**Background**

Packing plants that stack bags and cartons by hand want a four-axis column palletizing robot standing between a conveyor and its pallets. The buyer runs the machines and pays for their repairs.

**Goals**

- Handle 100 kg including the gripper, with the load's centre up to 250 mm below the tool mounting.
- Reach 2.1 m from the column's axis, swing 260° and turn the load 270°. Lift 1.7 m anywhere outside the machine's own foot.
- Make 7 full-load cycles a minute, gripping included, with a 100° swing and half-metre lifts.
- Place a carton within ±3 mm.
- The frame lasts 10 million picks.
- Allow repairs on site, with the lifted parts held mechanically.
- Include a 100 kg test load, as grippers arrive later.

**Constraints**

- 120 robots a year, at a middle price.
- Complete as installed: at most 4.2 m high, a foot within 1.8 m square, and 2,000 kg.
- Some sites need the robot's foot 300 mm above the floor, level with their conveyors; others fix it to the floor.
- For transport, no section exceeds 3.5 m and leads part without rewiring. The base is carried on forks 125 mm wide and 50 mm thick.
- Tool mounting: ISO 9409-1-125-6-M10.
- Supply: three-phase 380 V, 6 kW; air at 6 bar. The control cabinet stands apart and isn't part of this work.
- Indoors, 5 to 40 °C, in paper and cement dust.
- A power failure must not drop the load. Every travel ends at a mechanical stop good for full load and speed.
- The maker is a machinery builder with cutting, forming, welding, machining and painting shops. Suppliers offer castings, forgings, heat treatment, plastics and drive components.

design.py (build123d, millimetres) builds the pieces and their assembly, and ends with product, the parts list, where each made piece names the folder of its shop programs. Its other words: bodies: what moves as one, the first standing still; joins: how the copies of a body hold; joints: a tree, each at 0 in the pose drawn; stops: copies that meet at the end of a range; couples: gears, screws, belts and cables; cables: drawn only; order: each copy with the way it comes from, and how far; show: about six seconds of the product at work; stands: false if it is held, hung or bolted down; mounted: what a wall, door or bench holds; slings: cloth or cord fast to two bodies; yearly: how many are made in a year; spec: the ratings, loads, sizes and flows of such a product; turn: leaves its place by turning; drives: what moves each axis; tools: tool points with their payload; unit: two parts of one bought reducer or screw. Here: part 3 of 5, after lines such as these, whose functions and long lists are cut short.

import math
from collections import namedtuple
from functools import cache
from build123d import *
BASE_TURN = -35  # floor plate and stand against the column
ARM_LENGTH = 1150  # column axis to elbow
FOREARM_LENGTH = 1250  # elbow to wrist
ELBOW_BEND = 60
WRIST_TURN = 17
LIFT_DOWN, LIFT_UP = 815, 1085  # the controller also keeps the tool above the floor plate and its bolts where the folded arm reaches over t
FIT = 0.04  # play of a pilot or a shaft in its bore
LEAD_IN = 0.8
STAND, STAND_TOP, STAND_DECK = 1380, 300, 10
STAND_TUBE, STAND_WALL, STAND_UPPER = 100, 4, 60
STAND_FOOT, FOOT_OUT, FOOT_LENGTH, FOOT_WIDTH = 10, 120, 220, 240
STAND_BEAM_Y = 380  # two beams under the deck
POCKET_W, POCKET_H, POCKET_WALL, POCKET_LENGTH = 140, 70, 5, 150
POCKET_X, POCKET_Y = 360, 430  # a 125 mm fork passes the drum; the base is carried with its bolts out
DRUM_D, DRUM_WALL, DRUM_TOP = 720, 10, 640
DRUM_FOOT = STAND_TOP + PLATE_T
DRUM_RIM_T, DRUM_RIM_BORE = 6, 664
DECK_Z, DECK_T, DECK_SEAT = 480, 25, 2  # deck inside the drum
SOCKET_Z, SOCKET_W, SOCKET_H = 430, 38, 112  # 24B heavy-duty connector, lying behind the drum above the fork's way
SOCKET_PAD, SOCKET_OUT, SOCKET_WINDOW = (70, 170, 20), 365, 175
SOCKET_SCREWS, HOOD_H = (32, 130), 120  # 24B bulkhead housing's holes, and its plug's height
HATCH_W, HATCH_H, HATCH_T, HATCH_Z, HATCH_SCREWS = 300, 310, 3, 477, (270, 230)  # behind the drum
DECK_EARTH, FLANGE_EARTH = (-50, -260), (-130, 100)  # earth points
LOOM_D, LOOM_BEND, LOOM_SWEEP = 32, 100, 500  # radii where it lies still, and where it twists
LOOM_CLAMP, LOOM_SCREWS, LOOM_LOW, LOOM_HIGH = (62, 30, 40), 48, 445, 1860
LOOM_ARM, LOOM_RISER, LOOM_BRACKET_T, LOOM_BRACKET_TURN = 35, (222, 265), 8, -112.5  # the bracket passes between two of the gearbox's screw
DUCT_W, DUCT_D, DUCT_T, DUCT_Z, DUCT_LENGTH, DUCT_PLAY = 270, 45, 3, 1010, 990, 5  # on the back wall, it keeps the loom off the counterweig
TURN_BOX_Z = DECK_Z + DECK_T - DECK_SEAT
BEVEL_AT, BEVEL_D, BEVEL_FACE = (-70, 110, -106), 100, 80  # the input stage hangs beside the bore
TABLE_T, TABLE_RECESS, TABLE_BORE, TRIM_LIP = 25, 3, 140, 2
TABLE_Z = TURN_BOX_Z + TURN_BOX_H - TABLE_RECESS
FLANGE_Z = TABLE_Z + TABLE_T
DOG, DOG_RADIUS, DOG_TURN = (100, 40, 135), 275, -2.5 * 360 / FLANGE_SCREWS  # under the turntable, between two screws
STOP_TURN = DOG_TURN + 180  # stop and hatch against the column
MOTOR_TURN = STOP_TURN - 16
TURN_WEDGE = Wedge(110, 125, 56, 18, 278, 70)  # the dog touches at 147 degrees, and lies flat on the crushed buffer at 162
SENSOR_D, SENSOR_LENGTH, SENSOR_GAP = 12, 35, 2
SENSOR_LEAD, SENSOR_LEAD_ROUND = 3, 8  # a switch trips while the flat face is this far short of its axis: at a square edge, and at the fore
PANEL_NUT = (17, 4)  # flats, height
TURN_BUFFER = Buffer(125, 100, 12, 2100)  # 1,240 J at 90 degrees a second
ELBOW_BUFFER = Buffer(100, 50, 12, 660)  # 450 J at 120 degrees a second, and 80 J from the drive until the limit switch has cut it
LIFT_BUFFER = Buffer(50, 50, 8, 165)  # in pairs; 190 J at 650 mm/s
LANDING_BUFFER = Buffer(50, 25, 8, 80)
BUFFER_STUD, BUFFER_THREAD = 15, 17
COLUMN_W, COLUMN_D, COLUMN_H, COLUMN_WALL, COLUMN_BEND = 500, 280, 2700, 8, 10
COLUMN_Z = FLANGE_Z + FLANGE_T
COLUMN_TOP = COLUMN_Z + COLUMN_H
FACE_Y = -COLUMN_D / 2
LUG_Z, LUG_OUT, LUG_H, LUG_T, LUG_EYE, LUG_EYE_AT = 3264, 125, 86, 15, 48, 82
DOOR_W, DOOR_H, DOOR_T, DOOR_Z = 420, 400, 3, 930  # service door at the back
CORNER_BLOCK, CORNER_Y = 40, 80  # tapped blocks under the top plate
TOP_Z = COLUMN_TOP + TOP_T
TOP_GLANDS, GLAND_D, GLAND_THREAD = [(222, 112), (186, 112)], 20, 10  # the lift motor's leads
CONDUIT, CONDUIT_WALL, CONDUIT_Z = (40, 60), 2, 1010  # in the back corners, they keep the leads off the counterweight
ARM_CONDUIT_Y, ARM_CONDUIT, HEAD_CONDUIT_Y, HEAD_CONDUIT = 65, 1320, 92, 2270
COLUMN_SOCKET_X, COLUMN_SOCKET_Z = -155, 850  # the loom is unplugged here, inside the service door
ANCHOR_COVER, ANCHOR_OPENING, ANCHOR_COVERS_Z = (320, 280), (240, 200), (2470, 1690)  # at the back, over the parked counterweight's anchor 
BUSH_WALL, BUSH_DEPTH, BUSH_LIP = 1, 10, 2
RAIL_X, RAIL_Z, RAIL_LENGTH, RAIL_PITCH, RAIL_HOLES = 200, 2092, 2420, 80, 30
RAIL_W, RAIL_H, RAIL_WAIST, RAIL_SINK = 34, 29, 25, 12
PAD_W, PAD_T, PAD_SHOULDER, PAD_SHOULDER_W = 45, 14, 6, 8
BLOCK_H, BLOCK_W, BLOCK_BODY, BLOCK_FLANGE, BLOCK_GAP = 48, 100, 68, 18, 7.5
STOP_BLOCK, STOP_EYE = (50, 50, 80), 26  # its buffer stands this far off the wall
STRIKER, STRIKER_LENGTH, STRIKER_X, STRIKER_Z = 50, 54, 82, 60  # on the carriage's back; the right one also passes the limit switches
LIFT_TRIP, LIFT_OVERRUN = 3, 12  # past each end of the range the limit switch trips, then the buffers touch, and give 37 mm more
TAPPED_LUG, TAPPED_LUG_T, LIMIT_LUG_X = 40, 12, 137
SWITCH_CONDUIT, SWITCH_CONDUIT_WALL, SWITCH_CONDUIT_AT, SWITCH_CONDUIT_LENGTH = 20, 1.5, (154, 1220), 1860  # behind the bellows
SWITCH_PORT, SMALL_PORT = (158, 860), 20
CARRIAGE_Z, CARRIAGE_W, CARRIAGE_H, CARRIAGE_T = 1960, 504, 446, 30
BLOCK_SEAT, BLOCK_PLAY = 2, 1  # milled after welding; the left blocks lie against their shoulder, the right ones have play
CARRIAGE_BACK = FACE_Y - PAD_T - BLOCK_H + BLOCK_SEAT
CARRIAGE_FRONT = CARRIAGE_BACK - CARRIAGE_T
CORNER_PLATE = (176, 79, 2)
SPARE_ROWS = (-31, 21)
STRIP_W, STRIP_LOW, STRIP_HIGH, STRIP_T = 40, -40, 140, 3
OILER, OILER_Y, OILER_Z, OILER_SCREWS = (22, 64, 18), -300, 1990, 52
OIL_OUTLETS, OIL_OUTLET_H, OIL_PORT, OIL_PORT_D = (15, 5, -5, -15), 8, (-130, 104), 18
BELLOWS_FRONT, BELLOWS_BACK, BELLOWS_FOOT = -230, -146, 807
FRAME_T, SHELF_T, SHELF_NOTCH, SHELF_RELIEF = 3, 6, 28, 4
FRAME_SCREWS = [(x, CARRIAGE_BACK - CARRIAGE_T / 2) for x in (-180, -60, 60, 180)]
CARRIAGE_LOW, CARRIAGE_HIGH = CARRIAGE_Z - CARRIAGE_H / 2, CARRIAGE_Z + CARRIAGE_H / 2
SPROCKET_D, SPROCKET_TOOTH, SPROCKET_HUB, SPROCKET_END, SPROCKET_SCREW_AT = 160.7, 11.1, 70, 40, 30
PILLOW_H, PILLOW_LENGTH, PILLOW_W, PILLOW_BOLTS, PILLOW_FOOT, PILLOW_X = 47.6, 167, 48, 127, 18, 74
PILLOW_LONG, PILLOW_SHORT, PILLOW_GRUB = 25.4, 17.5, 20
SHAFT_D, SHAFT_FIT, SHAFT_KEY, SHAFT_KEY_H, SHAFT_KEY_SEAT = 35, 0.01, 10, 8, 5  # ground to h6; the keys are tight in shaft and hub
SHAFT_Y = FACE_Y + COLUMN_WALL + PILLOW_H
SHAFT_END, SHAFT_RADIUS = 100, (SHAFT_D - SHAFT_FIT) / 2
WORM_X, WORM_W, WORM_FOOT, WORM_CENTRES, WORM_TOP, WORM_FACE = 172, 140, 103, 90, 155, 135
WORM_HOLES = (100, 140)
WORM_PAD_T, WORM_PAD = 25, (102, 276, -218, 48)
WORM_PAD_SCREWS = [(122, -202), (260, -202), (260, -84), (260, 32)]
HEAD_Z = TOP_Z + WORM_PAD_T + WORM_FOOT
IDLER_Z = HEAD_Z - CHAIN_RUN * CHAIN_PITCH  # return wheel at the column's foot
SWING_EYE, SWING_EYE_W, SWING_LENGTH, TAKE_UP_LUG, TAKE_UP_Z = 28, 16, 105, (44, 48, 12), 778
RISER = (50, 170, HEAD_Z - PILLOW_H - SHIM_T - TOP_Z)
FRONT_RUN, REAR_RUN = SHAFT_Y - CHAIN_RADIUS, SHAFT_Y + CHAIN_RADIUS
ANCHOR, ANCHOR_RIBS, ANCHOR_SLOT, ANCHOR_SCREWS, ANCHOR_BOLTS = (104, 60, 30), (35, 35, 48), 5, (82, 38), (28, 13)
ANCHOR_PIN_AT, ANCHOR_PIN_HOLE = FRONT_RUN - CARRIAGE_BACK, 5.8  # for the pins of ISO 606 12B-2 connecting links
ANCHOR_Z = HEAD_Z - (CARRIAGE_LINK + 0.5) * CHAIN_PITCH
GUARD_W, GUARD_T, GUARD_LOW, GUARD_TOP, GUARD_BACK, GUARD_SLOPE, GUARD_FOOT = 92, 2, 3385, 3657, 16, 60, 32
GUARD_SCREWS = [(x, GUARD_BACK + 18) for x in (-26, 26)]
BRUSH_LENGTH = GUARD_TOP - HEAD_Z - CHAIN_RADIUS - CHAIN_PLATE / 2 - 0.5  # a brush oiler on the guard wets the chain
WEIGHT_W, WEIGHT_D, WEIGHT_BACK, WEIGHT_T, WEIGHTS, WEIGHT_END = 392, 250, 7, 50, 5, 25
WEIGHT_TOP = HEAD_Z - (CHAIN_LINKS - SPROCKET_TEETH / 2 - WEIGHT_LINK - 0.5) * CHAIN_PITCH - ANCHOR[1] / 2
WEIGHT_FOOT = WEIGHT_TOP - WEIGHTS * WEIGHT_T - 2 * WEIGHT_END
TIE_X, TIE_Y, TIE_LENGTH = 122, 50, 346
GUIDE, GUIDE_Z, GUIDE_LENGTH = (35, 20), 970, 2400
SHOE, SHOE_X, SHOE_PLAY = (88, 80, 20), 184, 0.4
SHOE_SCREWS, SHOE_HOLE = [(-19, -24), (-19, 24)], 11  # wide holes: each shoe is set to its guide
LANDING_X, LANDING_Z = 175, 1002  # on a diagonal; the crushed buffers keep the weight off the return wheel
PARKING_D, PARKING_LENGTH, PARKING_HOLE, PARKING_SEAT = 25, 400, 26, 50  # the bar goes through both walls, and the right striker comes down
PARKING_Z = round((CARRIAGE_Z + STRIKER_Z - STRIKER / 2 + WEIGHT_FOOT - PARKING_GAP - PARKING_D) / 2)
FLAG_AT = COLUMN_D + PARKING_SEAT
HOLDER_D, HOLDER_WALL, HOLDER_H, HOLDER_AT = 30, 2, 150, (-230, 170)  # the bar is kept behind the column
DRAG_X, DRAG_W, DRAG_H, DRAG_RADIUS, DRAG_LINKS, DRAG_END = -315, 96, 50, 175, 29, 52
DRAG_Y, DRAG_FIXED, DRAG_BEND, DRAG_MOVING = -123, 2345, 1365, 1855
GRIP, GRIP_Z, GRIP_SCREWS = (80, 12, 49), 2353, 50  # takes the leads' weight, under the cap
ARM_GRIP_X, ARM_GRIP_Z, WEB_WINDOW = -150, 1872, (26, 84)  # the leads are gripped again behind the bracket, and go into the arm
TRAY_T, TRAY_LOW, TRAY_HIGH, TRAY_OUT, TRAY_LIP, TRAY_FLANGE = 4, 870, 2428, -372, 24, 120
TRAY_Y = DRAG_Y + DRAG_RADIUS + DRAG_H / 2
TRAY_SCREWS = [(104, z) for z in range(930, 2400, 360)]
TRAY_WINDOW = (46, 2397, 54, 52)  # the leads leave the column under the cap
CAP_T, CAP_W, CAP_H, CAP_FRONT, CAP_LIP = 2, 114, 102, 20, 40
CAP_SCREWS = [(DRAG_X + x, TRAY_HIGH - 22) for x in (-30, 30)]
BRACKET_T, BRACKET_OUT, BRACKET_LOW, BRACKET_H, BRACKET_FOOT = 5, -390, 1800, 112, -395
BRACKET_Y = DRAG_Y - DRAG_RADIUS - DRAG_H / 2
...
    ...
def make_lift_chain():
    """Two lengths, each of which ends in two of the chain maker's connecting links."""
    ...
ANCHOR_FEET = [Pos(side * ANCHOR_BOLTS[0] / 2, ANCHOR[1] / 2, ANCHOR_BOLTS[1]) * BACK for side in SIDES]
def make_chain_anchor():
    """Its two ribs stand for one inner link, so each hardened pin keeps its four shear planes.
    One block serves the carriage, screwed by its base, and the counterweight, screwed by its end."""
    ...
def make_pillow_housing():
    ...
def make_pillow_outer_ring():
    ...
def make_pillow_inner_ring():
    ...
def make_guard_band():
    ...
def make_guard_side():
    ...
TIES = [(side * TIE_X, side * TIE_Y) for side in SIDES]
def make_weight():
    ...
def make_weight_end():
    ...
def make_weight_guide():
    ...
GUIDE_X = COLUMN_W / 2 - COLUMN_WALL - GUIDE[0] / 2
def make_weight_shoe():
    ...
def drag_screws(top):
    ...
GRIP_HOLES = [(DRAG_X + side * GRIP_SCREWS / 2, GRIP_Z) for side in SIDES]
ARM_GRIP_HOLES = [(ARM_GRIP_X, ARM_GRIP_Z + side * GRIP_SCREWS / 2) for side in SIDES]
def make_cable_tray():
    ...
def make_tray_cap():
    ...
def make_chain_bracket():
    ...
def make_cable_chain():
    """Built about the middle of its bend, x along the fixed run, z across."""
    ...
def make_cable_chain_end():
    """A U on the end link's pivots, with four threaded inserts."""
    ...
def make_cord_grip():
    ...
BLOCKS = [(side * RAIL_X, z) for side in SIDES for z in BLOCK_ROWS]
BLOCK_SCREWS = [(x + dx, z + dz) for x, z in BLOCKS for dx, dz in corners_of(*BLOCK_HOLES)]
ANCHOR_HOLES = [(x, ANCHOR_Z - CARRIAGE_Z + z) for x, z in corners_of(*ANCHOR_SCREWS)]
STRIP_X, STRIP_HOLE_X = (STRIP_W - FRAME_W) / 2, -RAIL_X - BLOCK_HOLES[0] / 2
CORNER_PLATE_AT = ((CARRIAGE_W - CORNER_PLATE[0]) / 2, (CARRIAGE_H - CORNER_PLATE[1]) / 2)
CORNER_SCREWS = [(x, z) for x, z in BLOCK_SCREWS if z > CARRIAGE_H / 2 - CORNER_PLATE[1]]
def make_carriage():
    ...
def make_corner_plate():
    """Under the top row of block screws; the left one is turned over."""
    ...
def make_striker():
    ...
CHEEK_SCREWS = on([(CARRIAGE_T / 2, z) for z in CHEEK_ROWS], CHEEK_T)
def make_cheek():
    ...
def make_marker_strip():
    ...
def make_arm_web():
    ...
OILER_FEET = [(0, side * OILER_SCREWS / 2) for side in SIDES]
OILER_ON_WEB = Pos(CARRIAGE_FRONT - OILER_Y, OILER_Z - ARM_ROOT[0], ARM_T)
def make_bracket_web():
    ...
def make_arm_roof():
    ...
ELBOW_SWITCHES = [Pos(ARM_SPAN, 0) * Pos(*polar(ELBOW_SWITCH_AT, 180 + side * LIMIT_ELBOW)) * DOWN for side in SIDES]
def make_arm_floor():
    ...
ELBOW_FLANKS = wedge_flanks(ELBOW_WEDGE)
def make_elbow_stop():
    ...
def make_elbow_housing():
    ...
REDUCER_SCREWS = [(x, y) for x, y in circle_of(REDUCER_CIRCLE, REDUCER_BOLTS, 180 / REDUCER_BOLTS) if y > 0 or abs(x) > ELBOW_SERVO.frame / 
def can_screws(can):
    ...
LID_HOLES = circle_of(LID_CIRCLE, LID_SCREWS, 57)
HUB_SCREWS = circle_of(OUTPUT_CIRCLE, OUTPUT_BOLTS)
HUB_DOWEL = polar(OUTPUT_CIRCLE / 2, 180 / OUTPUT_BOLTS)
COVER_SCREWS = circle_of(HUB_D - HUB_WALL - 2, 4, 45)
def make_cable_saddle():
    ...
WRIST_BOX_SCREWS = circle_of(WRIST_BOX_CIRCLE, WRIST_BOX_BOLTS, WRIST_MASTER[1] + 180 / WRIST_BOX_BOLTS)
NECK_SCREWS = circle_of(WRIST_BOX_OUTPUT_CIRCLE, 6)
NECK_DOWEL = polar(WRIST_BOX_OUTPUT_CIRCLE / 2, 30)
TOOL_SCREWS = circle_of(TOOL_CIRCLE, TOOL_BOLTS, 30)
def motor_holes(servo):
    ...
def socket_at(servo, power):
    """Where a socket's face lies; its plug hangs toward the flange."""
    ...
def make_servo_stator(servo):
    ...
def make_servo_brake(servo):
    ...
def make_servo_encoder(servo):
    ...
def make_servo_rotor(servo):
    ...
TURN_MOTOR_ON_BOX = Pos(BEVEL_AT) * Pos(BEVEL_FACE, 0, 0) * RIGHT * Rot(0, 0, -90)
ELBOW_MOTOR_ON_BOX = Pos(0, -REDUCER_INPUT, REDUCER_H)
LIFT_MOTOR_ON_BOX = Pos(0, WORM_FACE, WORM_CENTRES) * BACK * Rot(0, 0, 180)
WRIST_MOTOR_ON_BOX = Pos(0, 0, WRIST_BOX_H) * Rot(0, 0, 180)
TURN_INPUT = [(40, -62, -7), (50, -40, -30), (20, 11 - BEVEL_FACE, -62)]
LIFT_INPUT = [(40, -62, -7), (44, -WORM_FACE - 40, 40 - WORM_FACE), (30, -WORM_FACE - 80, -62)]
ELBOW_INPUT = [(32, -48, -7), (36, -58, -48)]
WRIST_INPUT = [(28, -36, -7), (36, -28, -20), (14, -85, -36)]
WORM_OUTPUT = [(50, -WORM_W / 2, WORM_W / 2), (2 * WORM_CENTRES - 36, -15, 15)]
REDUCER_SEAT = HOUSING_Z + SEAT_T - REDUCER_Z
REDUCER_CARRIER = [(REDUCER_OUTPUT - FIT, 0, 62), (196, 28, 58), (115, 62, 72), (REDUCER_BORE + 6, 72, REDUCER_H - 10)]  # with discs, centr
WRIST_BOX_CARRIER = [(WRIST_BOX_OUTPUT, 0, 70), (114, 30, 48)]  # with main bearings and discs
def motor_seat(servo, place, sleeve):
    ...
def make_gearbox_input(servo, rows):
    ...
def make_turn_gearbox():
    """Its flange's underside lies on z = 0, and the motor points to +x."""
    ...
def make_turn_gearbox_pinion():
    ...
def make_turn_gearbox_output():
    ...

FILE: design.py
def make_worm_gearbox():
    wide, front, high = WORM_W - 6, -WORM_FOOT, WORM_FOOT + WORM_TOP
    with BuildPart() as case:
        with Locations((0, 0, -WORM_FOOT)):
            Box(wide, 2 * WORM_FOOT, high, align=STANDING)
        fillet(case.edges().filter_by(Axis.X), 8)
        with BuildSketch(*[Plane.YZ.offset(x) for x in (-wide / 2, wide / 2 - 22)]):  # both flanks are hollowed round the output cover
            with Locations((0, (WORM_TOP - WORM_FOOT) / 2 + 6)):
                RectangleRounded(2 * WORM_FOOT - 28, high - 52, 12)
            Circle(76, mode=Mode.SUBTRACT)
        extrude(amount=22, mode=Mode.SUBTRACT)
        with Locations((0, front, (WORM_TOP - WORM_FOOT) / 2)):  # finned channel down the front
            Box(66, 20, high, mode=Mode.SUBTRACT)
        with Locations(*[(x, front + 7, -20) for x in range(-24, 25, 12)]):
            Box(4, 8, 160)
        with Locations(Pos(0, front + 10, WORM_CENTRES) * FRONT):  # worm bearing cap
            Cylinder(38, 10, align=STANDING)
            holes([Pos(0, 0, 10)], 62, 3)
        with Locations((0, front + 6, 0)):  # oil plug boss
            Box(42, 10, 44)
        holes([Pos(x, front, z) * FRONT for x in (-50, 50) for z in (-60, 110)], 13, 12)
        with Locations(LIFT_MOTOR_ON_BOX):
            Cylinder(45, WORM_FACE - WORM_FOOT + 2, align=HANGING)
            Box(LIFT_SERVO.frame, LIFT_SERVO.frame, 22, align=HANGING)
        motor_seat(LIFT_SERVO, LIFT_MOTOR_ON_BOX, LIFT_INPUT)
        holes(on(corners_of(*WORM_HOLES), -WORM_FOOT, DOWN), 12, 24)
        with Locations(RIGHT):
            steps(WORM_OUTPUT, 0.1, Mode.SUBTRACT)
    return case.part


def make_worm_wheel():
    with BuildPart() as wheel:
        steps(WORM_OUTPUT)
        Torus(WORM_CENTRES, LIFT_INPUT[1][0] / 2 + 0.2, mode=Mode.SUBTRACT)  # its throat
        Cylinder(SHAFT_D / 2, WORM_W, mode=Mode.SUBTRACT)
        Box(HUB_KEYWAY, SHAFT_KEY, WORM_W, align=(Align.MIN, Align.CENTER, Align.CENTER), mode=Mode.SUBTRACT)
    return wheel.part


def make_elbow_reducer():
    with BuildPart() as case:
        steps([(REDUCER_PILOT - FIT, 12, REDUCER_H), (REDUCER_D, REDUCER_SEAT, REDUCER_SEAT + REDUCER_FLANGE)])
        with BuildSketch(Plane(ELBOW_MOTOR_ON_BOX)):  # motor flange
            RectangleRounded(ELBOW_SERVO.frame, ELBOW_SERVO.frame, ELBOW_SERVO.frame / 16)
        extrude(amount=-REDUCER_PAD)
        steps([*REDUCER_CARRIER, (REDUCER_BORE, 0, REDUCER_H)], 0.1, Mode.SUBTRACT)
        motor_seat(ELBOW_SERVO, ELBOW_MOTOR_ON_BOX, [(ELBOW_INPUT[-1][0] + 1, ELBOW_INPUT[-1][1], -7)])
        holes([ELBOW_MOTOR_ON_BOX], *MOTOR_SEAL_SEAT)
        holes(on(REDUCER_SCREWS, REDUCER_SEAT + REDUCER_FLANGE), CLEAR[10], REDUCER_FLANGE)
    return case.part


def make_elbow_reducer_output():
    with BuildPart() as carrier:
        steps(REDUCER_CARRIER)
        chamfer(carrier.edges().sort_by(Axis.Z)[0], 0.5)
        holes([Pos(0, 0, REDUCER_H)], REDUCER_BORE, REDUCER_H)
        holes(on(HUB_SCREWS, 0, DOWN), 12, 22)
        holes(on([HUB_DOWEL], 0, DOWN), 10, 12)
    return carrier.part


def make_wrist_gearbox():
    with BuildPart() as case:
        steps([(WRIST_BOX_PILOT - FIT, 6, 105), (WRIST_BOX_D, WRIST_BOX_SEAT, WRIST_BOX_SEAT + WRIST_BOX_FLANGE), (90, 105, WRIST_BOX_H)])
        steps(WRIST_BOX_CARRIER, 0.1, Mode.SUBTRACT)
        holes(on(WRIST_BOX_SCREWS, WRIST_BOX_SEAT + WRIST_BOX_FLANGE), CLEAR[6], WRIST_BOX_FLANGE)
        motor_seat(WRIST_SERVO, WRIST_MOTOR_ON_BOX, WRIST_INPUT)
    return case.part


def make_wrist_gearbox_output():
    with BuildPart() as carrier:
        steps(WRIST_BOX_CARRIER)
        holes([DOWN], WRIST_BOX_SPIGOT, TOOL_SPIGOT + 2)
        holes([Pos(0, 0, WRIST_BOX_CARRIER[0][2])], WRIST_INPUT[-1][0] + 1, 21)
        holes(on(NECK_SCREWS, 0, DOWN), 10, NECK_THREAD)
        holes(on([NECK_DOWEL], 0, DOWN), NECK_DOWEL_D, 10)
    return carrier.part


# ==== Small bought parts

def make_buffer(size):
    with BuildPart() as buffer:
        Cylinder(size.d / 2, size.h, align=STANDING)
        fillet(buffer.edges().sort_by(Axis.Z)[-1], size.d / 20)
        Cylinder(size.stud / 2, BUFFER_STUD, align=HANGING)
    return buffer.part


def make_swing_bolt():
    """Its eye's axis is y."""
    with BuildPart() as bolt:
        Cylinder(7, SWING_LENGTH, align=HANGING)
        chamfer(bolt.edges().sort_by(Axis.Z)[0], LEAD_IN)
        with Locations(FRONT):
            Cylinder(SWING_EYE / 2, SWING_EYE_W)
            Cylinder(7.05, SWING_EYE_W, mode=Mode.SUBTRACT)
    return bolt.part

def make_chain_oiler():
    with BuildPart() as oiler:
        steps([(SENSOR_D - 2, -BRUSH_LENGTH, 0), (SENSOR_D, -COUPLER_FOOT, 0), (36, 8, 48), (14, 48, 58)])
        extrude(hexagon(19), 8)
    return oiler.part


LOOM_INSERTS = on(LOOM_HOLES, LOOM_CLAMP[2])


def make_loom_clamp():
    """Two halves, drawn as one; the screws come from behind and draw the far half onto the loom"""
    half = LOOM_CLAMP[2] / 2
    with BuildPart() as clamp:
        Box(*LOOM_CLAMP, align=STANDING)
        holes([Pos(0, LOOM_CLAMP[1] / 2, half) * BACK], LOOM_D, LOOM_CLAMP[1])
        holes(on(LOOM_HOLES, half), CLEAR[6], half)
        holes(LOOM_INSERTS, 6, half)
    return clamp.part


def make_port_grip():
    with BuildPart() as grip:
        Cylinder((PORT_D + PORT_SQUEEZE) / 2, PORT_GRIP)
        chamfer(grip.edges().filter_by(GeomType.CIRCLE), LEAD_IN)
        for x, d in PORT_HOLES:
            holes([Pos(x, 0, PORT_GRIP / 2)], d, PORT_GRIP)
    return grip.part


def make_blind_plug():
    with BuildPart() as plug:
        add(make_grommet(PARKING_HOLE, COLUMN_WALL))
        steps([(PARKING_HOLE, 0, 2)])
    return plug.part


def make_proximity_switch():
    with BuildPart() as switch:
        Cylinder(SENSOR_D / 2, SENSOR_LENGTH, align=HANGING)
        chamfer(switch.edges().filter_by(GeomType.CIRCLE), 0.6)
    return switch.part


def make_panel_nut():
    with BuildPart() as nut:
        extrude(hexagon(PANEL_NUT[0]), PANEL_NUT[1])
        holes([Pos(0, 0, PANEL_NUT[1])], SENSOR_D, PANEL_NUT[1])
    return nut.part


def make_base_connector():
    with BuildPart() as housing:
        Box(44, 142, 5, align=STANDING)
        Box(42, 116, 28, align=STANDING)
        Box(SOCKET_W - 4, SOCKET_H - 2, SOCKET_PAD[2], align=HANGING)  # modular insert: power, signals and air
        holes(on(corners_of(*SOCKET_SCREWS), 5), CLEAR[4], 5)
    return housing.part


LOOM_GLAND = Pos(0, 81, -LOOM_BEND - COLUMN_SOCKET_X) * BACK


def plug_hood(gland):
    with BuildPart() as hood:
        with Locations((0, 0, 28)):
            Box(44, 118, 70, align=STANDING)
        fillet(hood.edges().group_by(Axis.Z)[-1].filter_by(Axis.X), 22)
        extrude(hexagon(46).moved(gland), -24)
    return hood.part


def make_base_plug():
    return plug_hood(Pos(0, 0, HOOD_H))


def make_loom_plug():
    return plug_hood(LOOM_GLAND)


def make_grommet(hole, panel):
    with BuildPart() as grommet:
        steps([(hole, -panel, 0), (hole + 6, 0, 2), (hole + 2, -panel - 2, -panel)])
        steps([(hole - 6, -panel - 2, 2)], mode=Mode.SUBTRACT)
    return grommet.part


def make_edge_trim(w, h, corner, panel):
    with BuildPart() as trim:
        for grow, low, high in ((0, -panel, 0), (2, 0, 1.5), (2, -panel - 1.5, -panel)):
            with BuildSketch(Plane.XY.offset(low)):
                RectangleRounded(w + 2 * grow, h + 2 * grow, corner + grow)
                RectangleRounded(w - 4, h - 4, corner - 2, mode=Mode.SUBTRACT)
            extrude(amount=high - low)
    return trim.part


def make_conduit_bush(size, wall):
    w, h = size
    with BuildPart() as bush:
        with BuildSketch():
            RectangleRounded(w, h, 2 * wall)
        extrude(amount=BUSH_LIP)
        with BuildSketch():
            RectangleRounded(w - 2 * wall, h - 2 * wall, wall)
        extrude(amount=-BUSH_DEPTH)
        with BuildSketch():
            RectangleRounded(w - 2 * (wall + BUSH_WALL), h - 2 * (wall + BUSH_WALL), wall)
        extrude(amount=BUSH_DEPTH, both=True, mode=Mode.SUBTRACT)
    return bush.part


def make_ring_terminal():
    with BuildPart() as terminal:
        with BuildSketch():
            Circle(TERMINAL_D / 2)
            Rectangle(TERMINAL_END - TERMINAL_CRIMP + 1, TERMINAL_TUBE, align=(Align.MIN, Align.CENTER))
            Circle(TERMINAL_HOLE / 2, mode=Mode.SUBTRACT)
        extrude(amount=TERMINAL_T)
        with Locations(Pos(TERMINAL_END, 0, TERMINAL_TUBE / 2 + 0.1) * RIGHT):
            Cylinder(TERMINAL_TUBE / 2, TERMINAL_CRIMP, align=HANGING)
    return terminal.part


def make_cable_gland():
    with BuildPart() as gland:
        steps([(GLAND_D, -GLAND_THREAD, 12), (24, 10, 29)])
        fillet(gland.edges().sort_by(Axis.Z)[-1], 4)
        extrude(hexagon(24), 5)
        extrude(hexagon(24, 10), 10)
        steps([(13, -GLAND_THREAD, 29)], mode=Mode.SUBTRACT)
    return gland.part


def make_oil_distributor():
    with BuildPart() as block:
        Box(*OILER, align=STANDING)
        with Locations(*[(0, y, OILER[2]) for y in OIL_OUTLETS]):  # metering outlets
            Cylinder(4, OIL_OUTLET_H, align=STANDING)
        with Locations(Pos(0, -OILER[1] / 2, OILER[2] / 2) * FRONT):  # nipple for the oil gun
            steps([(7, 0, 4), (4.4, 0, 9)])
        holes(on(OILER_FEET, OILER[2]), CLEAR[4], OILER[2])
    return block.part


def make_air_coupler():
    with BuildPart() as coupler:
        steps([(SENSOR_D, -COUPLER_FOOT, 0), (17, 0, COUPLER_H), (22, COUPLER_H - 26, COUPLER_H - 6)])
        extrude(hexagon(19), 12)
        extrude(hexagon(19, COUPLER_PORT - 12), 22)
        with Locations(Pos(0, 0, COUPLER_PORT) * LEFT):  # push-in inlet
            Cylinder(7.5, 22, align=STANDING)
            Cylinder(AIR_BORE / 2, 22, align=STANDING, mode=Mode.SUBTRACT)
        holes([Pos(0, 0, COUPLER_H)], AIR_BORE, COUPLER_H - COUPLER_PORT + AIR_BORE)
    return coupler.part


def make_motor_seal():
    with BuildPart() as seal:
        Torus(ELBOW_SERVO.pilot / 2 + 1, 1)
    return seal.part


@cache
def make_fastener(standard, d, length=0):
    with BuildPart() as part:
        if standard == "ISO7089":
            bore, outside, t = WASHER[d]
            extrude(annulus(outside, bore), t)
        elif standard in ("ISO7040", "ISO4035"):
            flats, _, high = HEXAGON[d]
            extrude(hexagon(flats), high)
            if standard == "ISO7040":  # the nylon insert's collar
                with Locations((0, 0, high)):
                    Cone(0.47 * flats, 0.4 * flats, 0.3 * d, align=STANDING)
            Cylinder(d / 2, 2 * high, align=STANDING, mode=Mode.SUBTRACT)
        elif standard == "ISO2338":
            Cylinder(d / 2, length, align=STANDING)
            chamfer(part.edges().filter_by(GeomType.CIRCLE), d / 10)
        else:
            Cylinder(d / 2, length, align=HANGING)
            chamfer(part.edges().sort_by(Axis.Z)[0], min(d / 10, 0.6))
        if standard == "ISO4017":
            extrude(hexagon(HEXAGON[d][0]), HEXAGON[d][1])
        elif standard == "ISO4762":
            Cylinder(CAP_HEAD[d][0] / 2, d, align=STANDING)
            chamfer(part.edges().sort_by(Axis.Z)[-1], d / 12)
            extrude(hexagon(CAP_HEAD[d][1], d), -0.55 * d, mode=Mode.SUBTRACT)
        elif standard == "ISO7380":
            head, high, key = BUTTON_HEAD[d]
            revolve(half_section([(0, 0), (head / 2, 0), (head / 2, 0.15 * high), (0.44 * head, 0.55 * high), (0.66 * key, high), (0, high)]), Axis.Z)
            extrude(hexagon(key, high), -0.65 * high, mode=Mode.SUBTRACT)
        elif standard == "ISO10642":
            Cone(d / 2, 1.12 * d, 0.62 * d, align=HANGING)
            extrude(hexagon(0.62 * d), -0.44 * d, mode=Mode.SUBTRACT)
        elif standard == "ISO4026":
            extrude(hexagon(d / 2), -d / 2, mode=Mode.SUBTRACT)
    return part.part


# ==== Where the pieces stand

BASE = Rot(0, 0, BASE_TURN)
CONNECTORS = [BASE * Pos(0, SOCKET_OUT, SOCKET_Z) * BACK * Rot(0, 0, 90), Pos(COLUMN_SOCKET_X, BACK_WALL - SOCKET_PAD[0] / 2, COLUMN_SOCKET_Z) * RIGHT * Rot(0, 0, 90)]
HATCH = BASE * Rot(0, 0, HATCH_TURN) * Pos(0, 0, HATCH_Z)
DECK = Rot(0, 0, STOP_TURN) * Pos(0, 0, DECK_Z)
TURN_STOP = DECK * Pos(TURN_WEDGE.radius, 0, DECK_T) * Rot(0, 0, -90)
TURN_BOX = Rot(0, 0, MOTOR_TURN) * Pos(0, 0, TURN_BOX_Z)
PINION = TURN_BOX * Pos(*BEVEL_AT[:2])
TURN_MOTOR = TURN_BOX * TURN_MOTOR_ON_BOX
LOOM_BRACKET = Rot(0, 0, MOTOR_TURN + LOOM_BRACKET_TURN) * Pos(0, LOOM_CLAMP[2] / 2 + LOOM_BRACKET_T, DECK_Z) * FRONT
LOOM_CLAMPS = [LOOM_BRACKET * Pos(0, LOOM_LOW - DECK_Z, LOOM_BRACKET_T), Pos(LOOM_BEND, BACK_WALL, LOOM_HIGH) * FRONT]
TABLE = Pos(0, 0, TABLE_Z)
STOWED_BAR = Pos(*HOLDER_AT, COLUMN_Z) * Rot(0, 0, 90)
HEAD = Pos(0, SHAFT_Y, HEAD_Z) * RIGHT * Rot(0, 0, -90)
IDLER = Pos(0, SHAFT_Y, IDLER_Z) * RIGHT * Rot(0, 0, 90)
WORM_BOX = Pos(WORM_X, SHAFT_Y, HEAD_Z)
LIFT_MOTOR = WORM_BOX * LIFT_MOTOR_ON_BOX
CARRIAGE = Pos(0, CARRIAGE_BACK, CARRIAGE_Z) * FRONT
WEIGHT = Pos(0, REAR_RUN, 0)
ELBOW = Pos(0, -ARM_LENGTH, 0)
ARM_ROOF = Pos(0, CARRIAGE_FRONT, ARM_ROOT[1] - ARM_FLANGE_T / math.cos(ARM_FALL)) * Rot(0, 0, -90) * Rot(0, -math.degrees(ARM_FALL), 0)
ARM_FLOOR = Pos(0, CARRIAGE_FRONT - ARM_FLANGE_T * math.sin(ARM_RISE), ARM_ROOT[0]) * Rot(0, 0, -90) * Rot(0, -math.degrees(ARM_RISE), 0)
ELBOW_STOP = ARM_FLOOR * Pos(ARM_SPAN - ELBOW_WEDGE.radius, 0, 0) * Rot(0, 0, 90) * Rot(0, 180, 0)
ELBOW_MOTOR = ELBOW * Pos(0, 0, REDUCER_Z) * ELBOW_MOTOR_ON_BOX
FOREARM = ELBOW * Rot(0, 0, ELBOW_BEND - 90)
WRIST = FOREARM * Pos(FOREARM_LENGTH, 0, 0)
WRIST_MOTOR = WRIST * Pos(0, 0, WRIST_BOX_Z) * WRIST_MOTOR_ON_BOX
TOOL = WRIST * Rot(0, 0, WRIST_TURN)
ELBOW_RIM_Z, WRIST_RIM_Z = HOUSING_Z + HOUSING_H, WRIST_Z + WRIST_H
ELBOW_LID_Z, WRIST_LID_Z = ELBOW_RIM_Z + 2 * ELBOW_CAN.rim_t + ELBOW_CAN.h, WRIST_RIM_Z + 2 * WRIST_CAN.rim_t + WRIST_CAN.h
ALONG_Y = Location(Plane((0, 0, 0), x_dir=(0, 1, 0), z_dir=(1, 0, 0)))  # a plate that stands on a side
ALONG_ARM = Location(Plane((0, 0, 0), x_dir=(0, -1, 0), z_dir=(-1, 0, 0)))
BRACKET_WEB = Pos(ARM_T - ARM_W / 2, CARRIAGE_FRONT, ARM_ROOT[0]) * ALONG_ARM
DISTRIBUTOR = BRACKET_WEB * OILER_ON_WEB
CHEEKS = [Pos(side * CARRIAGE_W / 2, CARRIAGE_FRONT, CARRIAGE_Z) * ALONG_Y * way for side, way in ((1, Rot()), (-1, DOWN))]
DRAG = Location(Plane((DRAG_X, DRAG_Y, DRAG_BEND), x_dir=(0, 0, 1), z_dir=(-1, 0, 0)))
MOTORS = {"Turn": (TURN_SERVO, TURN_MOTOR), "Lift": (LIFT_SERVO, LIFT_MOTOR), "Elbow": (ELBOW_SERVO, ELBOW_MOTOR), "Wrist": (WRIST_SERVO, WRIST_MOTOR)}
QUARTERS = [BASE * Rot(0, 0, 90 * k) for k in range(4)]
STAND_MID = (STAND - STAND_TUBE) / 2
RAILS = [Pos(side * RAIL_X, FACE_Y, RAIL_Z) * FRONT * Rot(0, 0, 90 * side) for side in SIDES]
PILLOWS = [Pos(side * PILLOW_X, SHAFT_Y, HEAD_Z - PILLOW_H) * Rot(0, 0, -90 * side) for side in SIDES] + [Pos(side * PILLOW_X, FACE_Y + COLUMN_WALL, IDLER_Z) * BACK * Rot(0, 0, -90 * side) for side in SIDES]
ANCHORS = [CARRIAGE * Pos(0, ANCHOR_Z - CARRIAGE_Z, 0) * Rot(0, 180, 0), WEIGHT * Pos(0, ANCHOR_PIN_AT, WEIGHT_TOP + ANCHOR[1] / 2) * FRONT]
FRAMES = [Pos(0, 0, BELLOWS_FOOT - FRAME_T), Pos(0, 0, CARRIAGE_LOW) * Rot(0, 180, 0), Pos(0, 0, CARRIAGE_HIGH), Pos(0, 0, COLUMN_TOP) * Rot(0, 180, 0)]
SHOES = [WEIGHT * Pos(0, 0, z) * way * Rot(0, 0, turn) * Pos(SHOE_X, 0, 0) for z, way in ((WEIGHT_TOP, Rot()), (WEIGHT_FOOT, DOWN)) for turn in (0, 180)]
LIFT_ENDS = [CARRIAGE_Z + STRIKER_Z + side * (stroke + STRIKER / 2) for side, stroke in zip(SIDES, (LIFT_DOWN, LIFT_UP))]  # where the strikers' faces come to
LIFT_STOPS = [Pos(side * STRIKER_X, FACE_Y - STOP_EYE, z + end * (LIFT_OVERRUN + LIFT_BUFFER.h)) * Rot(0, 90 + 90 * end, 0) for end, z in zip(SIDES, LIFT_ENDS) for side in SIDES]
LANDINGS = [Rot(0, 0, turn) * Pos(LANDING_X, BACK_WALL - STOP_EYE, LANDING_Z) for turn in (0, 180)]
LIMITS = [(FACE_Y - TAPPED_LUG / 2, z + end * (LIFT_TRIP + SENSOR_LEAD)) for end, z in zip(SIDES, LIFT_ENDS)]
SWITCHES = (within(DECK, on(TURN_SWITCHES, TABLE_Z - DOG[2] - SENSOR_GAP - DECK_Z)) + [Pos(STRIKER_X + STRIKER / 2 + SENSOR_GAP, y, z) * LEFT for y, z in LIMITS]
            + [ARM_FLOOR * place * Pos(0, 0, ELBOW_SWITCH_OUT) for place in ELBOW_SWITCHES])
TERMINALS = [DECK * Pos(*DECK_EARTH) * DOWN, Pos(*FLANGE_EARTH, COLUMN_Z) * Rot(0, 0, 180)]
SWING_BOLTS = [Pos(side * PILLOW_X, FACE_Y + COLUMN_WALL + SWING_AT, IDLER_Z - PILLOW_BOLTS / 2) for side in SIDES]
IDLER_SEATS = ([Pos(x, FACE_Y + COLUMN_WALL + PILLOW_FOOT + SWING_EYE_W * (z < IDLER_Z), z) * BACK for x, z in IDLER_BOLTS]
               + on([tuple(place.position)[:2] for place in SWING_BOLTS], TAKE_UP_Z, DOWN))
IDLER_SLOTS = [Pos(x, FACE_Y, z) * FRONT for x, z in IDLER_BOLTS]  # a washer under each head bridges the take-up slot
CHAIN_OILER = Pos(0, SHAFT_Y, GUARD_TOP)
GRIPS = [Pos(DRAG_X, TRAY_Y, GRIP_Z) * FRONT, Pos(ARM_GRIP_X, BRACKET_Y, ARM_GRIP_Z) * BACK * Rot(0, 0, 90)]
PORTS = ([ELBOW * Pos(x, math.sqrt(((HOUSING_D - HOUSING_WALL) / 2) ** 2 - x ** 2), HOUSING_PORT_Z) * BACK * Rot(0, 0, -90) for x in HOUSING_PORTS]
         + [FOREARM * Pos((HUB_D - HUB_WALL) / 2, 0, z) * RIGHT for z in HUB_PORTS_Z]
         + [WRIST * Pos((WRIST_WALL - WRIST_D) / 2 + 1, side * PORT_Y, WRIST_PORT_Z) * LEFT for side in SIDES])
CONDUIT_X = COLUMN_W / 2 - COLUMN_WALL - CONDUIT[0] / 2
CONDUITS = [(Pos(-CONDUIT_X, ARM_CONDUIT_Y, CONDUIT_Z), ARM_CONDUIT), (Pos(CONDUIT_X, HEAD_CONDUIT_Y, CONDUIT_Z), HEAD_CONDUIT),
            (Pos(SWITCH_CONDUIT_AT[0], FACE_Y - SWITCH_CONDUIT / 2, SWITCH_CONDUIT_AT[1]), SWITCH_CONDUIT_LENGTH)]
CONDUIT_ENDS = [foot * end for foot, length in CONDUITS for end in (DOWN, Pos(0, 0, length))]
PILLOW_FEET = [(side * PILLOW_BOLTS / 2, 0) for side in SIDES]


def motor_screws(name):
    servo, place = MOTORS[name]
    return within(place, on(motor_holes(servo), servo.flange))


PLACES = {
    "Stand foot": [BASE * Rot(0, 0, turn) * Pos(STAND / 2 + FOOT_OUT - FOOT_LENGTH / 2, side * (STAND - FOOT_WIDTH - 50) / 2) for turn in (0, 180) for side in SIDES],
    "Stand sill": [side * Pos(0, -STAND_MID, STAND_FOOT + STAND_TUBE / 2) for side in QUARTERS],
    "Stand post": within(BASE, on([(x, side * STAND_MID) for side in SIDES for x in (-STAND_MID, STAND_TUBE - STAND_MID, 0, STAND_MID - STAND_TUBE, STAND_MID)] + [(side * STAND_MID, 0) for side in SIDES], STAND_FOOT + STAND_TUBE)),
    "Stand rail": [side * Pos(0, -STAND_MID, STAND_TOP - STAND_DECK - STAND_UPPER / 2) for side in QUARTERS],
    "Stand beam": within(BASE, on([(0, side * STAND_BEAM_Y) for side in SIDES], STAND_TOP - STAND_DECK - STAND_UPPER / 2)),
    "Base bolt": within(BASE, on(BASE_BOLTS, STAND_TOP - STAND_DECK, DOWN)),
    "Base washer": within(BASE, on(BASE_BOLTS, DRUM_FOOT)),
    "Base nut": within(BASE, on(BASE_BOLTS, DRUM_FOOT + WASHER[20][2])),
    "Fork pocket": within(BASE, on(corners_of(2 * POCKET_X, 2 * POCKET_Y), DRUM_FOOT + POCKET_H / 2)),
    "Connector pad": [place * Pos(0, 0, -SOCKET_PAD[2]) for place in CONNECTORS],
    "Base connector": CONNECTORS,
    "Connector screw": [screw for place in CONNECTORS for screw in within(place, on(corners_of(*SOCKET_SCREWS), 5))],
    "Loom clamp": LOOM_CLAMPS,
    "Clamp screw": [screw for place, wall in zip(LOOM_CLAMPS, (LOOM_BRACKET_T, COLUMN_WALL)) for screw in within(place, on(LOOM_HOLES, -wall, DOWN))],
    "Hatch screw": within(HATCH, hatch_screws(DRUM_D / 2 + HATCH_T)),
    "Earth terminal": TERMINALS,
    "Earth screw": [place * Pos(0, 0, TERMINAL_T) for place in TERMINALS],
    "Turn gearbox screw": within(DECK, DECK_SCREWS),
    "Turntable screw": on(TABLE_SCREWS, TABLE_Z + TABLE_TOP),
    "Turntable dowel": [TABLE * place * Pos(0, 0, -DOWEL_SEAT) for place in TABLE_DOWELS],
    "Flange screw": on(FLANGE_BOLTS, COLUMN_Z),
    "Turn buffer": within(TURN_STOP, TURN_FLANKS),
    "Elbow buffer": within(ELBOW_STOP, ELBOW_FLANKS),
    "Buffer": LIFT_STOPS,
    "Landing buffer": LANDINGS,
    "Striker": within(CARRIAGE, on([(side * STRIKER_X, STRIKER_Z) for side in SIDES], -STRIKER_LENGTH)),
    "Proximity switch": SWITCHES,
    "Switch nut": within(DECK, on(TURN_SWITCHES, 0, DOWN)) + [Pos(LIMIT_LUG_X - TAPPED_LUG_T, y, z) * LEFT for y, z in LIMITS] + [CHAIN_OILER * Pos(0, 0, -GUARD_T) * DOWN],
    "Panel nut": within(ARM_FLOOR, ELBOW_SWITCHES),
    "Tapped lug": [Pos(LIMIT_LUG_X, y, z) * LEFT for y, z in LIMITS] + [FOREARM * Pos(COUPLER_AT, 0, FOREARM_TOP)],
    "Lifting lug": [Rot(0, 0, turn) * Pos(COLUMN_W / 2, LUG_T / 2, LUG_Z) * FRONT for turn in (0, 180)],
    "Corner block": on(TOP_SCREWS, COLUMN_TOP - CORNER_BLOCK),
    "Weight guide": on([(side * GUIDE_X, REAR_RUN) for side in SIDES], GUIDE_Z),
    "Stop block": [place * STOP_HOLE.inverse() for place in LIFT_STOPS + LANDINGS],
    "Take-up lug": on([(side * PILLOW_X, FACE_Y + COLUMN_WALL) for side in SIDES], TAKE_UP_Z),
    "Swing bolt": SWING_BOLTS,
    "Large bush": CONDUIT_ENDS[:4], "Small bush": CONDUIT_ENDS[4:],
    "Rail pad": RAILS,
    "Rail": [place * Pos(0, 0, PAD_T) for place in RAILS],
    "Rail screw": [screw for place in RAILS for screw in within(place, on(RAIL_SCREWS, PAD_T + RAIL_H - RAIL_SINK))],
    "Guide block": within(CARRIAGE, on(BLOCKS, BLOCK_SEAT - BLOCK_H, Rot(0, 0, 90))),
    "Anchor cover": [Pos(0, -FACE_Y, z) * BACK for z in ANCHOR_COVERS_Z],
    "Door screw": [Pos(x, DOOR_T - FACE_Y, z) * BACK for x, z in BACK_SCREWS],
    "Top screw": on(TOP_SCREWS, TOP_Z),
    "Cable gland": on(TOP_GLANDS, TOP_Z),
    "Bearing riser": on([(side * PILLOW_X, SHAFT_Y) for side in SIDES], TOP_Z),
    "Pillow shim": on([(side * PILLOW_X, SHAFT_Y) for side in SIDES], TOP_Z + RISER[2]),
    "Pillow housing": PILLOWS, "Pillow outer ring": PILLOWS, "Pillow inner ring": PILLOWS,
    "Collar screw": [place * Pos(0, -PILLOW_GRUB, PILLOW_H + SHAFT_RADIUS + STANDARD["Collar screw"][2]) for place in PILLOWS],
    "Pillow washer": [washer for place in PILLOWS[:2] for washer in within(place, on(PILLOW_FEET, PILLOW_FOOT))],
    "Pillow bolt": [bolt for place in PILLOWS[:2] for bolt in within(place, on(PILLOW_FEET, PILLOW_FOOT + WASHER[14][2]))],
    "Idler washer": IDLER_SEATS + IDLER_SLOTS,
    "Idler nut": [place * Pos(0, 0, WASHER[14][2]) for place in IDLER_SEATS],
    "Idler bolt": [place * Pos(0, 0, WASHER[14][2]) for place in IDLER_SLOTS],
    "Sprocket": [HEAD, IDLER],
    "Sprocket screw": [place * Pos(0, -SHAFT_RADIUS - STANDARD["Sprocket screw"][2], SPROCKET_SCREW_AT) * FRONT for place in (HEAD, IDLER)],
    "Shaft key": [place * Pos(KEY_FLOOR, 0, 0) for place in (HEAD, IDLER)],
    "Worm foot screw": on(WORM_FEET, TOP_Z, DOWN),
    "Worm pad screw": on(WORM_PAD_SCREWS, TOP_Z + WORM_PAD_T),
    "Guard side": [Pos(x, 0, TOP_Z) * ALONG_Y for x in (-GUARD_W / 2, GUARD_W / 2 - GUARD_T)],
    "Guard screw": on(GUARD_SCREWS, TOP_Z + GUARD_T),
    "Weight end": [WEIGHT * Pos(0, 0, z) for z in (WEIGHT_FOOT, WEIGHT_TOP - WEIGHT_END)],
    "Weight": [WEIGHT * Pos(0, 0, WEIGHT_FOOT + WEIGHT_END + k * WEIGHT_T) for k in range(WEIGHTS)],
    "Tie rod": within(WEIGHT, on(TIES, (WEIGHT_TOP + WEIGHT_FOOT + TIE_LENGTH) / 2)),
    "Tie nut": within(WEIGHT, on(TIES, WEIGHT_FOOT, DOWN) + on(TIES, WEIGHT_TOP)),
    "Weight shoe": SHOES,
    "Shoe washer": [washer for place in SHOES for washer in within(place, on(SHOE_SCREWS, SHOE[2]))],
    "Shoe screw": [screw for place in SHOES for screw in within(place, on(SHOE_SCREWS, SHOE[2] + WASHER[8][2]))],
    "Chain anchor": ANCHORS,
    "Weight anchor screw": within(ANCHORS[1], ANCHOR_FEET),
    "Anchor screw": within(CARRIAGE, on(ANCHOR_HOLES, CARRIAGE_T)),
    "Cheek": CHEEKS,
    "Cheek screw": [screw for place in CHEEKS for screw in within(place, CHEEK_SCREWS)],
    "Corner plate": [CARRIAGE * Pos(0, 0, CARRIAGE_T + CORNER_PLATE[2] / 2) * Rot(0, turn, 0) * Pos(*CORNER_PLATE_AT, -CORNER_PLATE[2] / 2) for turn in (0, 180)],

    "Block screw": [CARRIAGE * Pos(*hole, CARRIAGE_T + CORNER_PLATE[2] * (hole in CORNER_SCREWS)) for hole in BLOCK_SCREWS],
    "Strip screw": within(CARRIAGE, on([(STRIP_HOLE_X, z) for z in SPARE_ROWS], CARRIAGE_T + STRIP_T)),
    "Oiler screw": within(DISTRIBUTOR, on(OILER_FEET, OILER[2])),
    "Bellows frame": FRAMES,
    "Frame screw": [screw for place in FRAMES for screw in within(place, on(FRAME_SCREWS, FRAME_T))],
    "Tray screw": [Pos(-COLUMN_W / 2 - TRAY_T, y, z) * LEFT for y, z in TRAY_SCREWS],
    "Cap screw": [Pos(x, TRAY_Y + TRAY_T + CAP_T, z) * BACK for x, z in CAP_SCREWS],
    "Bracket screw": [Pos(-ARM_W / 2 - BRACKET_T, y, z) * LEFT for y, z in BRACKET_SCREWS],
    "Cable chain end": [Pos(DRAG_X, TRAY_Y, DRAG_FIXED) * FRONT, Pos(DRAG_X, BRACKET_Y, DRAG_MOVING) * Rot(0, 0, 180) * FRONT],
    "Cable chain screw": [Pos(x, TRAY_Y + TRAY_T, z) * BACK for x, z in drag_screws(DRAG_FIXED)] + [Pos(x, BRACKET_Y - BRACKET_T, z) * FRONT for x, z in drag_screws(DRAG_MOVING)],
    "Cord grip": GRIPS,
    "Grip screw": [Pos(x, TRAY_Y + TRAY_T, z) * BACK for x, z in GRIP_HOLES] + [Pos(x, BRACKET_Y - BRACKET_T, z) * FRONT for x, z in ARM_GRIP_HOLES],
    "Port grip": PORTS,
    "Reducer screw": within(ELBOW, on(REDUCER_SCREWS, REDUCER_Z + REDUCER_SEAT + REDUCER_FLANGE)),
    "Elbow can screw": within(ELBOW, on(can_screws(ELBOW_CAN), ELBOW_RIM_Z + 2 * ELBOW_CAN.rim_t)),
    "Lid screw": within(ELBOW, on(LID_HOLES, ELBOW_LID_Z + ELBOW_CAN.lid_t)),
    "Hub screw": within(FOREARM, on(HUB_SCREWS, FOREARM_TOP - HUB_PLATE_T, DOWN)),
    "Hub cover screw": within(FOREARM, on(COVER_SCREWS, HUB_Z - HUB_COVER_T, DOWN)),
    "Forearm rib": [FOREARM * Pos(x, 0, FOREARM_TOP - FOREARM_H / 2) * ALONG_Y for x in RIBS_AT],
    "Cable saddle": [Pos(-ARM_W / 2, y, SADDLE_Z) * ALONG_ARM for y in SADDLES_AT],
    "Wrist gearbox screw": within(WRIST, on(WRIST_BOX_SCREWS, WRIST_BOX_Z + WRIST_BOX_SEAT + WRIST_BOX_FLANGE)),
    "Wrist can screw": within(WRIST, on(can_screws(WRIST_CAN), WRIST_RIM_Z + 2 * WRIST_CAN.rim_t)),
    "Neck screw": within(TOOL, on(NECK_SCREWS, TOOL_Z + TOOL_RECESS, DOWN)),
    "Tool screw": within(TOOL, on(TOOL_SCREWS, TOOL_Z - HANGER_T, DOWN)),
    "Hanger channel": [TOOL * Rot(0, 0, turn) * Pos(-HANGER_W / 2, 0, LOAD_TOP + HANGER_H / 2) for turn in (0, 180)],
    "Load side": [TOOL * Rot(0, 0, 90 * k) * Pos(LOAD_WALL / 2, LOAD_WALL - LOAD_W / 2, LOAD_TOP - LOAD_LID_T - LOAD_H / 2) * FRONT for k in range(4)],
    "Hanger screw": within(TOOL, on(HANGER_SCREWS, TOOL_Z)),
    "Hanger nut": within(TOOL, on(HANGER_SCREWS, TOOL_Z - 2 * HANGER_T, DOWN)),
    "Large power plug": [place * Pos(socket_at(servo, True)) for servo, place in list(MOTORS.values())[:2]],
    "Small power plug": [place * Pos(socket_at(servo, True)) for servo, place in list(MOTORS.values())[2:]],
    "Encoder plug": [place * Pos(socket_at(servo, False)) for servo, place in MOTORS.values()],
    **{f"{name} motor screw": motor_screws(name) for name in MOTORS},
}


def fastener(name):
    return make_fastener(*STANDARD[name])


def placed(name, piece=None):
    piece = fastener(name) if piece is None else piece
    return [place * piece for place in PLACES[name]]


if __name__ == "__main__":
    assembly = Compound(children=[
        # Covers and chains that change shape as the carriage moves
        Pos(0, 0, BELLOWS_FOOT) * make_lower_bellows(),  # Lower bellows-1
        Pos(0, 0, CARRIAGE_HIGH + FRAME_T) * make_upper_bellows(),  # Upper bellows-1
        DRAG * make_cable_chain(),  # Cable chain-1
        HEAD * make_lift_chain(),  # Lift chain-1
        # Stand and base
        *placed("Stand foot", make_stand_foot()),  # Stand foot
        *placed("Stand sill", make_stand_sill()),  # Stand sill
        *placed("Stand post", make_stand_post()),  # Stand post
        *placed("Stand rail", make_stand_rail()),  # Stand rail
        *placed("Stand beam", make_stand_beam()),  # Stand beam
        BASE * Pos(0, 0, STAND_TOP - STAND_DECK) * make_stand_deck(),  # Stand deck-1
        BASE * Pos(0, 0, STAND_TOP) * make_floor_plate(),  # Floor plate-1
        *placed("Base bolt"),  # Base bolt
        *placed("Base washer"),  # Base washer
        *placed("Base nut"),  # Base nut
        *placed("Fork pocket", make_fork_pocket()),  # Fork pocket
        BASE * Pos(0, 0, DRUM_FOOT) * make_drum(),  # Drum-1
        Pos(0, 0, DRUM_TOP - DRUM_RIM_T) * make_drum_rim(),  # Drum rim-1
        DECK * make_drum_deck(),  # Drum deck-1
        LOOM_BRACKET * make_loom_bracket(),  # Loom bracket-1
        *placed("Loom clamp", make_loom_clamp()),  # Loom clamp
        *placed("Clamp screw"),  # Clamp screw
        HATCH * make_hatch_cover(),  # Hatch cover-1
        *placed("Hatch screw"),  # Hatch screw
        *placed("Earth terminal", make_ring_terminal()),  # Earth terminal
        *placed("Earth screw"),  # Earth screw
        *placed("Connector pad", make_connector_pad()),  # Connector pad
        *placed("Base connector", make_base_connector()),  # Base connector
        CONNECTORS[0] * make_base_plug(),  # Base plug-1
        CONNECTORS[1] * make_loom_plug(),  # Loom plug-1
        *placed("Connector screw"),  # Connector screw
        # Turn axis
        TURN_BOX * make_turn_gearbox(),  # Turn gearbox-1
        Pos(0, 0, TURN_BOX_Z) * make_turn_gearbox_output(),  # Turn gearbox output-1
        PINION * make_turn_gearbox_pinion(),  # Turn gearbox pinion-1
        TURN_MOTOR * make_gearbox_input(TURN_SERVO, TURN_INPUT),  # Turn gearbox input-1
        *placed("Turn gearbox screw"),  # Turn gearbox screw
        TURN_MOTOR * make_servo_stator(TURN_SERVO),  # Turn motor-1
        TURN_MOTOR * make_servo_brake(TURN_SERVO),  # Turn brake-1
        TURN_MOTOR * make_servo_encoder(TURN_SERVO),  # Turn encoder-1
        TURN_MOTOR * make_servo_rotor(TURN_SERVO),  # Turn rotor-1
        *placed("Turn motor screw"),  # Turn motor screw
        TABLE * make_turntable(),  # Turntable-1
        *placed("Turntable screw"),  # Turntable screw
        *placed("Turntable dowel"),  # Turntable dowel
        TABLE * Pos(0, 0, TABLE_TOP) * make_grommet(TABLE_BORE, TABLE_TOP - TABLE_RECESS - TRIM_LIP),  # Turntable trim-1
        TABLE * Rot(0, 0, DOG_TURN) * Pos(DOG_RADIUS, 0, -DOG[2]) * make_stop_dog(),  # Stop dog-1
        TURN_STOP * make_turn_stop(),  # Turn stop-1
        *placed("Turn buffer", make_buffer(TURN_BUFFER)),  # Turn buffer
        *placed("Proximity switch", make_proximity_switch()),  # Proximity switch
        *placed("Switch nut"),  # Switch nut
        *placed("Panel nut", make_panel_nut()),  # Panel nut
        # Column
        Pos(0, 0, FLANGE_Z) * make_foot_flange(),  # Foot flange-1
        *placed("Flange screw"),  # Flange screw
        Pos(0, 0, COLUMN_Z) * make_column_front(),  # Column front-1
        Pos(0, 0, COLUMN_Z) * make_column_back(),  # Column back-1
        *placed("Lifting lug", make_lifting_lug()),  # Lifting lug
        *placed("Corner block", make_corner_block()),  # Corner block
        *placed("Weight guide", make_weight_guide()),  # Weight guide
        *placed("Stop block", make_stop_block()),  # Stop block
        *placed("Buffer", make_buffer(LIFT_BUFFER)),  # Buffer
        *placed("Landing buffer", make_buffer(LANDING_BUFFER)),  # Landing buffer
        STOWED_BAR * make_bar_holder(),  # Bar holder-1
        STOWED_BAR * make_parking_bar(),  # Parking bar-1
        STOWED_BAR * Pos(0, 0, FLAG_AT) * make_bar_flag(),  # Bar flag-1
        Pos(STRIKER_X, -FACE_Y, PARKING_Z) * BACK * make_blind_plug(),  # Blind plug-1
        Pos(KEEPER[0], -FACE_Y, KEEPER[1]) * BACK * fastener("Keeper screw"),  # Keeper screw-1
        Pos(0, BACK_WALL, DUCT_Z) * make_loom_duct(),  # Loom duct-1
        CONDUITS[0][0] * make_arm_conduit(),  # Arm conduit-1
        CONDUITS[1][0] * make_head_conduit(),  # Head conduit-1
        CONDUITS[2][0] * make_switch_conduit(),  # Switch conduit-1
        *placed("Large bush", make_conduit_bush(CONDUIT, CONDUIT_WALL)),  # Large bush
        *placed("Small bush", make_conduit_bush((SWITCH_CONDUIT, SWITCH_CONDUIT), SWITCH_CONDUIT_WALL)),  # Small bush
        Pos(SWITCH_PORT[0], FACE_Y, SWITCH_PORT[1]) * FRONT * make_grommet(SMALL_PORT, COLUMN_WALL),  # Column grommet-1
        Pos(-COLUMN_W / 2 + COLUMN_WALL, *TRAY_WINDOW[:2]) * ALONG_Y * make_edge_trim(*TRAY_WINDOW[2:], 8, COLUMN_WALL),  # Column trim-1
        *placed("Tapped lug", make_tapped_lug()),  # Tapped lug
        *placed("Rail pad", make_rail_pad()),  # Rail pad
        *placed("Rail", make_rail()),  # Rail
        *placed("Rail screw"),  # Rail screw
        Pos(0, 0, BELLOWS_FOOT - FRAME_T - SHELF_T) * make_bellows_shelf(),  # Bellows shelf-1
        *placed("Bellows frame", make_bellows_frame()),  # Bellows frame
        *placed("Frame screw"),  # Frame screw
        Pos(0, -FACE_Y, DOOR_Z) * BACK * make_service_door(),  # Service door-1
        *placed("Anchor cover", make_anchor_cover()),  # Anchor cover
        *placed("Door screw"),  # Door screw
        # Head and lift drive
        Pos(0, 0, COLUMN_TOP) * make_top_plate(),  # Top plate-1
        *placed("Top screw"),  # Top screw
        *placed("Cable gland", make_cable_gland()),  # Cable gland
        *placed("Bearing riser", make_bearing_riser()),  # Bearing riser
        *placed("Pillow shim", make_pillow_shim()),  # Pillow shim
        *placed("Pillow housing", make_pillow_housing()),  # Pillow housing
        *placed("Pillow outer ring", make_pillow_outer_ring()),  # Pillow outer ring
        *placed("Pillow inner ring", make_pillow_inner_ring()),  # Pillow inner ring
        *placed("Collar screw"),  # Collar screw
        *placed("Pillow washer"),  # Pillow washer
        *placed("Pillow bolt"),  # Pillow bolt
        *placed("Idler bolt"),  # Idler bolt
        *placed("Idler washer"),  # Idler washer
        *placed("Idler nut"),  # Idler nut
        *placed("Take-up lug", make_take_up_lug()),  # Take-up lug
        *placed("Swing bolt", make_swing_bolt()),  # Swing bolt
        HEAD * make_head_shaft(),  # Head shaft-1
        IDLER * make_idler_shaft(),  # Idler shaft-1
        *placed("Shaft key", make_shaft_key()),  # Shaft key
        HEAD * Pos(KEY_FLOOR, 0, WORM_X) * make_worm_key(),  # Worm key-1
        *placed("Sprocket", make_sprocket()),  # Sprocket
        *placed("Sprocket screw"),  # Sprocket screw
        Pos(0, 0, TOP_Z) * make_gearbox_pad(),  # Gearbox pad-1
        *placed("Worm foot screw"),  # Worm foot screw
        *placed("Worm pad screw"),  # Worm pad screw
        WORM_BOX * make_worm_gearbox(),  # Worm gearbox-1
        HEAD * Pos(0, 0, WORM_X) * make_worm_wheel(),  # Worm wheel-1
        LIFT_MOTOR * make_gearbox_input(LIFT_SERVO, LIFT_INPUT),  # Worm-1
        LIFT_MOTOR * make_servo_stator(LIFT_SERVO),  # Lift motor-1
        LIFT_MOTOR * make_servo_brake(LIFT_SERVO),  # Lift brake-1
        LIFT_MOTOR * make_servo_encoder(LIFT_SERVO),  # Lift encoder-1
        LIFT_MOTOR * make_servo_rotor(LIFT_SERVO),  # Lift rotor-1
        *placed("Lift motor screw"),  # Lift motor screw
        Pos(0, 0, TOP_Z) * make_guard_band(),  # Guard band-1
        *placed("Guard side", make_guard_side()),  # Guard side
        *placed("Guard screw"),  # Guard screw
        CHAIN_OILER * make_chain_oiler(),  # Chain oiler-1
        # Counterweight
        *placed("Weight end", make_weight_end()),  # Weight end
        *placed("Weight", make_weight()),  # Weight
        *placed("Tie rod"),  # Tie rod
        *placed("Tie nut"),  # Tie nut
        *placed("Weight shoe", make_weight_shoe()),  # Weight shoe
        *placed("Shoe washer"),  # Shoe washer
        *placed("Shoe screw"),  # Shoe screw
        *placed("Chain anchor", make_chain_anchor()),  # Chain anchor
        *placed("Weight anchor screw"),  # Weight anchor screw
        # Cable tray
        Pos(0, 0, TRAY_LOW) * make_cable_tray(),  # Cable tray-1
        *placed("Tray screw"),  # Tray screw
        Pos(TRAY_OUT, 0, TRAY_HIGH) * make_tray_cap(),  # Tray cap-1
        *placed("Cap screw"),  # Cap screw
        Pos(0, 0, BRACKET_LOW) * make_chain_bracket(),  # Chain bracket-1
        *placed("Bracket screw"),  # Bracket screw
        *placed("Cable chain end", make_cable_chain_end()),  # Cable chain end
        *placed("Cable chain screw"),  # Cable chain screw
        *placed("Cord grip", make_cord_grip()),  # Cord grip
        *placed("Grip screw"),  # Grip screw
        # Carriage and arm
        *placed("Guide block", make_guide_block()),  # Guide block
        CARRIAGE * make_carriage(),  # Carriage-1
        *placed("Striker", make_striker()),  # Striker
        *placed("Corner plate", make_corner_plate()),  # Corner plate
        *placed("Block screw"),  # Block screw
        *placed("Anchor screw"),  # Anchor screw
        *placed("Cheek", make_cheek()),  # Cheek
        *placed("Cheek screw"),  # Cheek screw
        CARRIAGE * Pos(STRIP_X, 0, CARRIAGE_T) * make_marker_strip(),  # Marker strip-1
        *placed("Strip screw"),  # Strip screw
        DISTRIBUTOR * make_oil_distributor(),  # Oil distributor-1
        *placed("Oiler screw"),  # Oiler screw
        Pos(ARM_W / 2, CARRIAGE_FRONT, ARM_ROOT[0]) * ALONG_ARM * make_arm_web(),  # Arm web-1
        BRACKET_WEB * make_bracket_web(),  # Bracket web-1
        Pos(ARM_T - ARM_W / 2, DRAG_Y - DRAG_RADIUS, ARM_GRIP_Z) * ALONG_Y * make_edge_trim(*WEB_WINDOW, 8, ARM_T),  # Web trim-1
        ARM_ROOF * make_arm_roof(),  # Arm roof-1
        *placed("Cable saddle", make_cable_saddle()),  # Cable saddle
        ARM_FLOOR * make_arm_floor(),  # Arm floor-1
        ELBOW_STOP * make_elbow_stop(),  # Elbow stop-1
        *placed("Elbow buffer", make_buffer(ELBOW_BUFFER)),  # Elbow buffer
        *placed("Port grip", make_port_grip()),  # Port grip
        # Elbow
        ELBOW * Pos(0, 0, HOUSING_Z) * make_elbow_housing(),  # Elbow housing-1
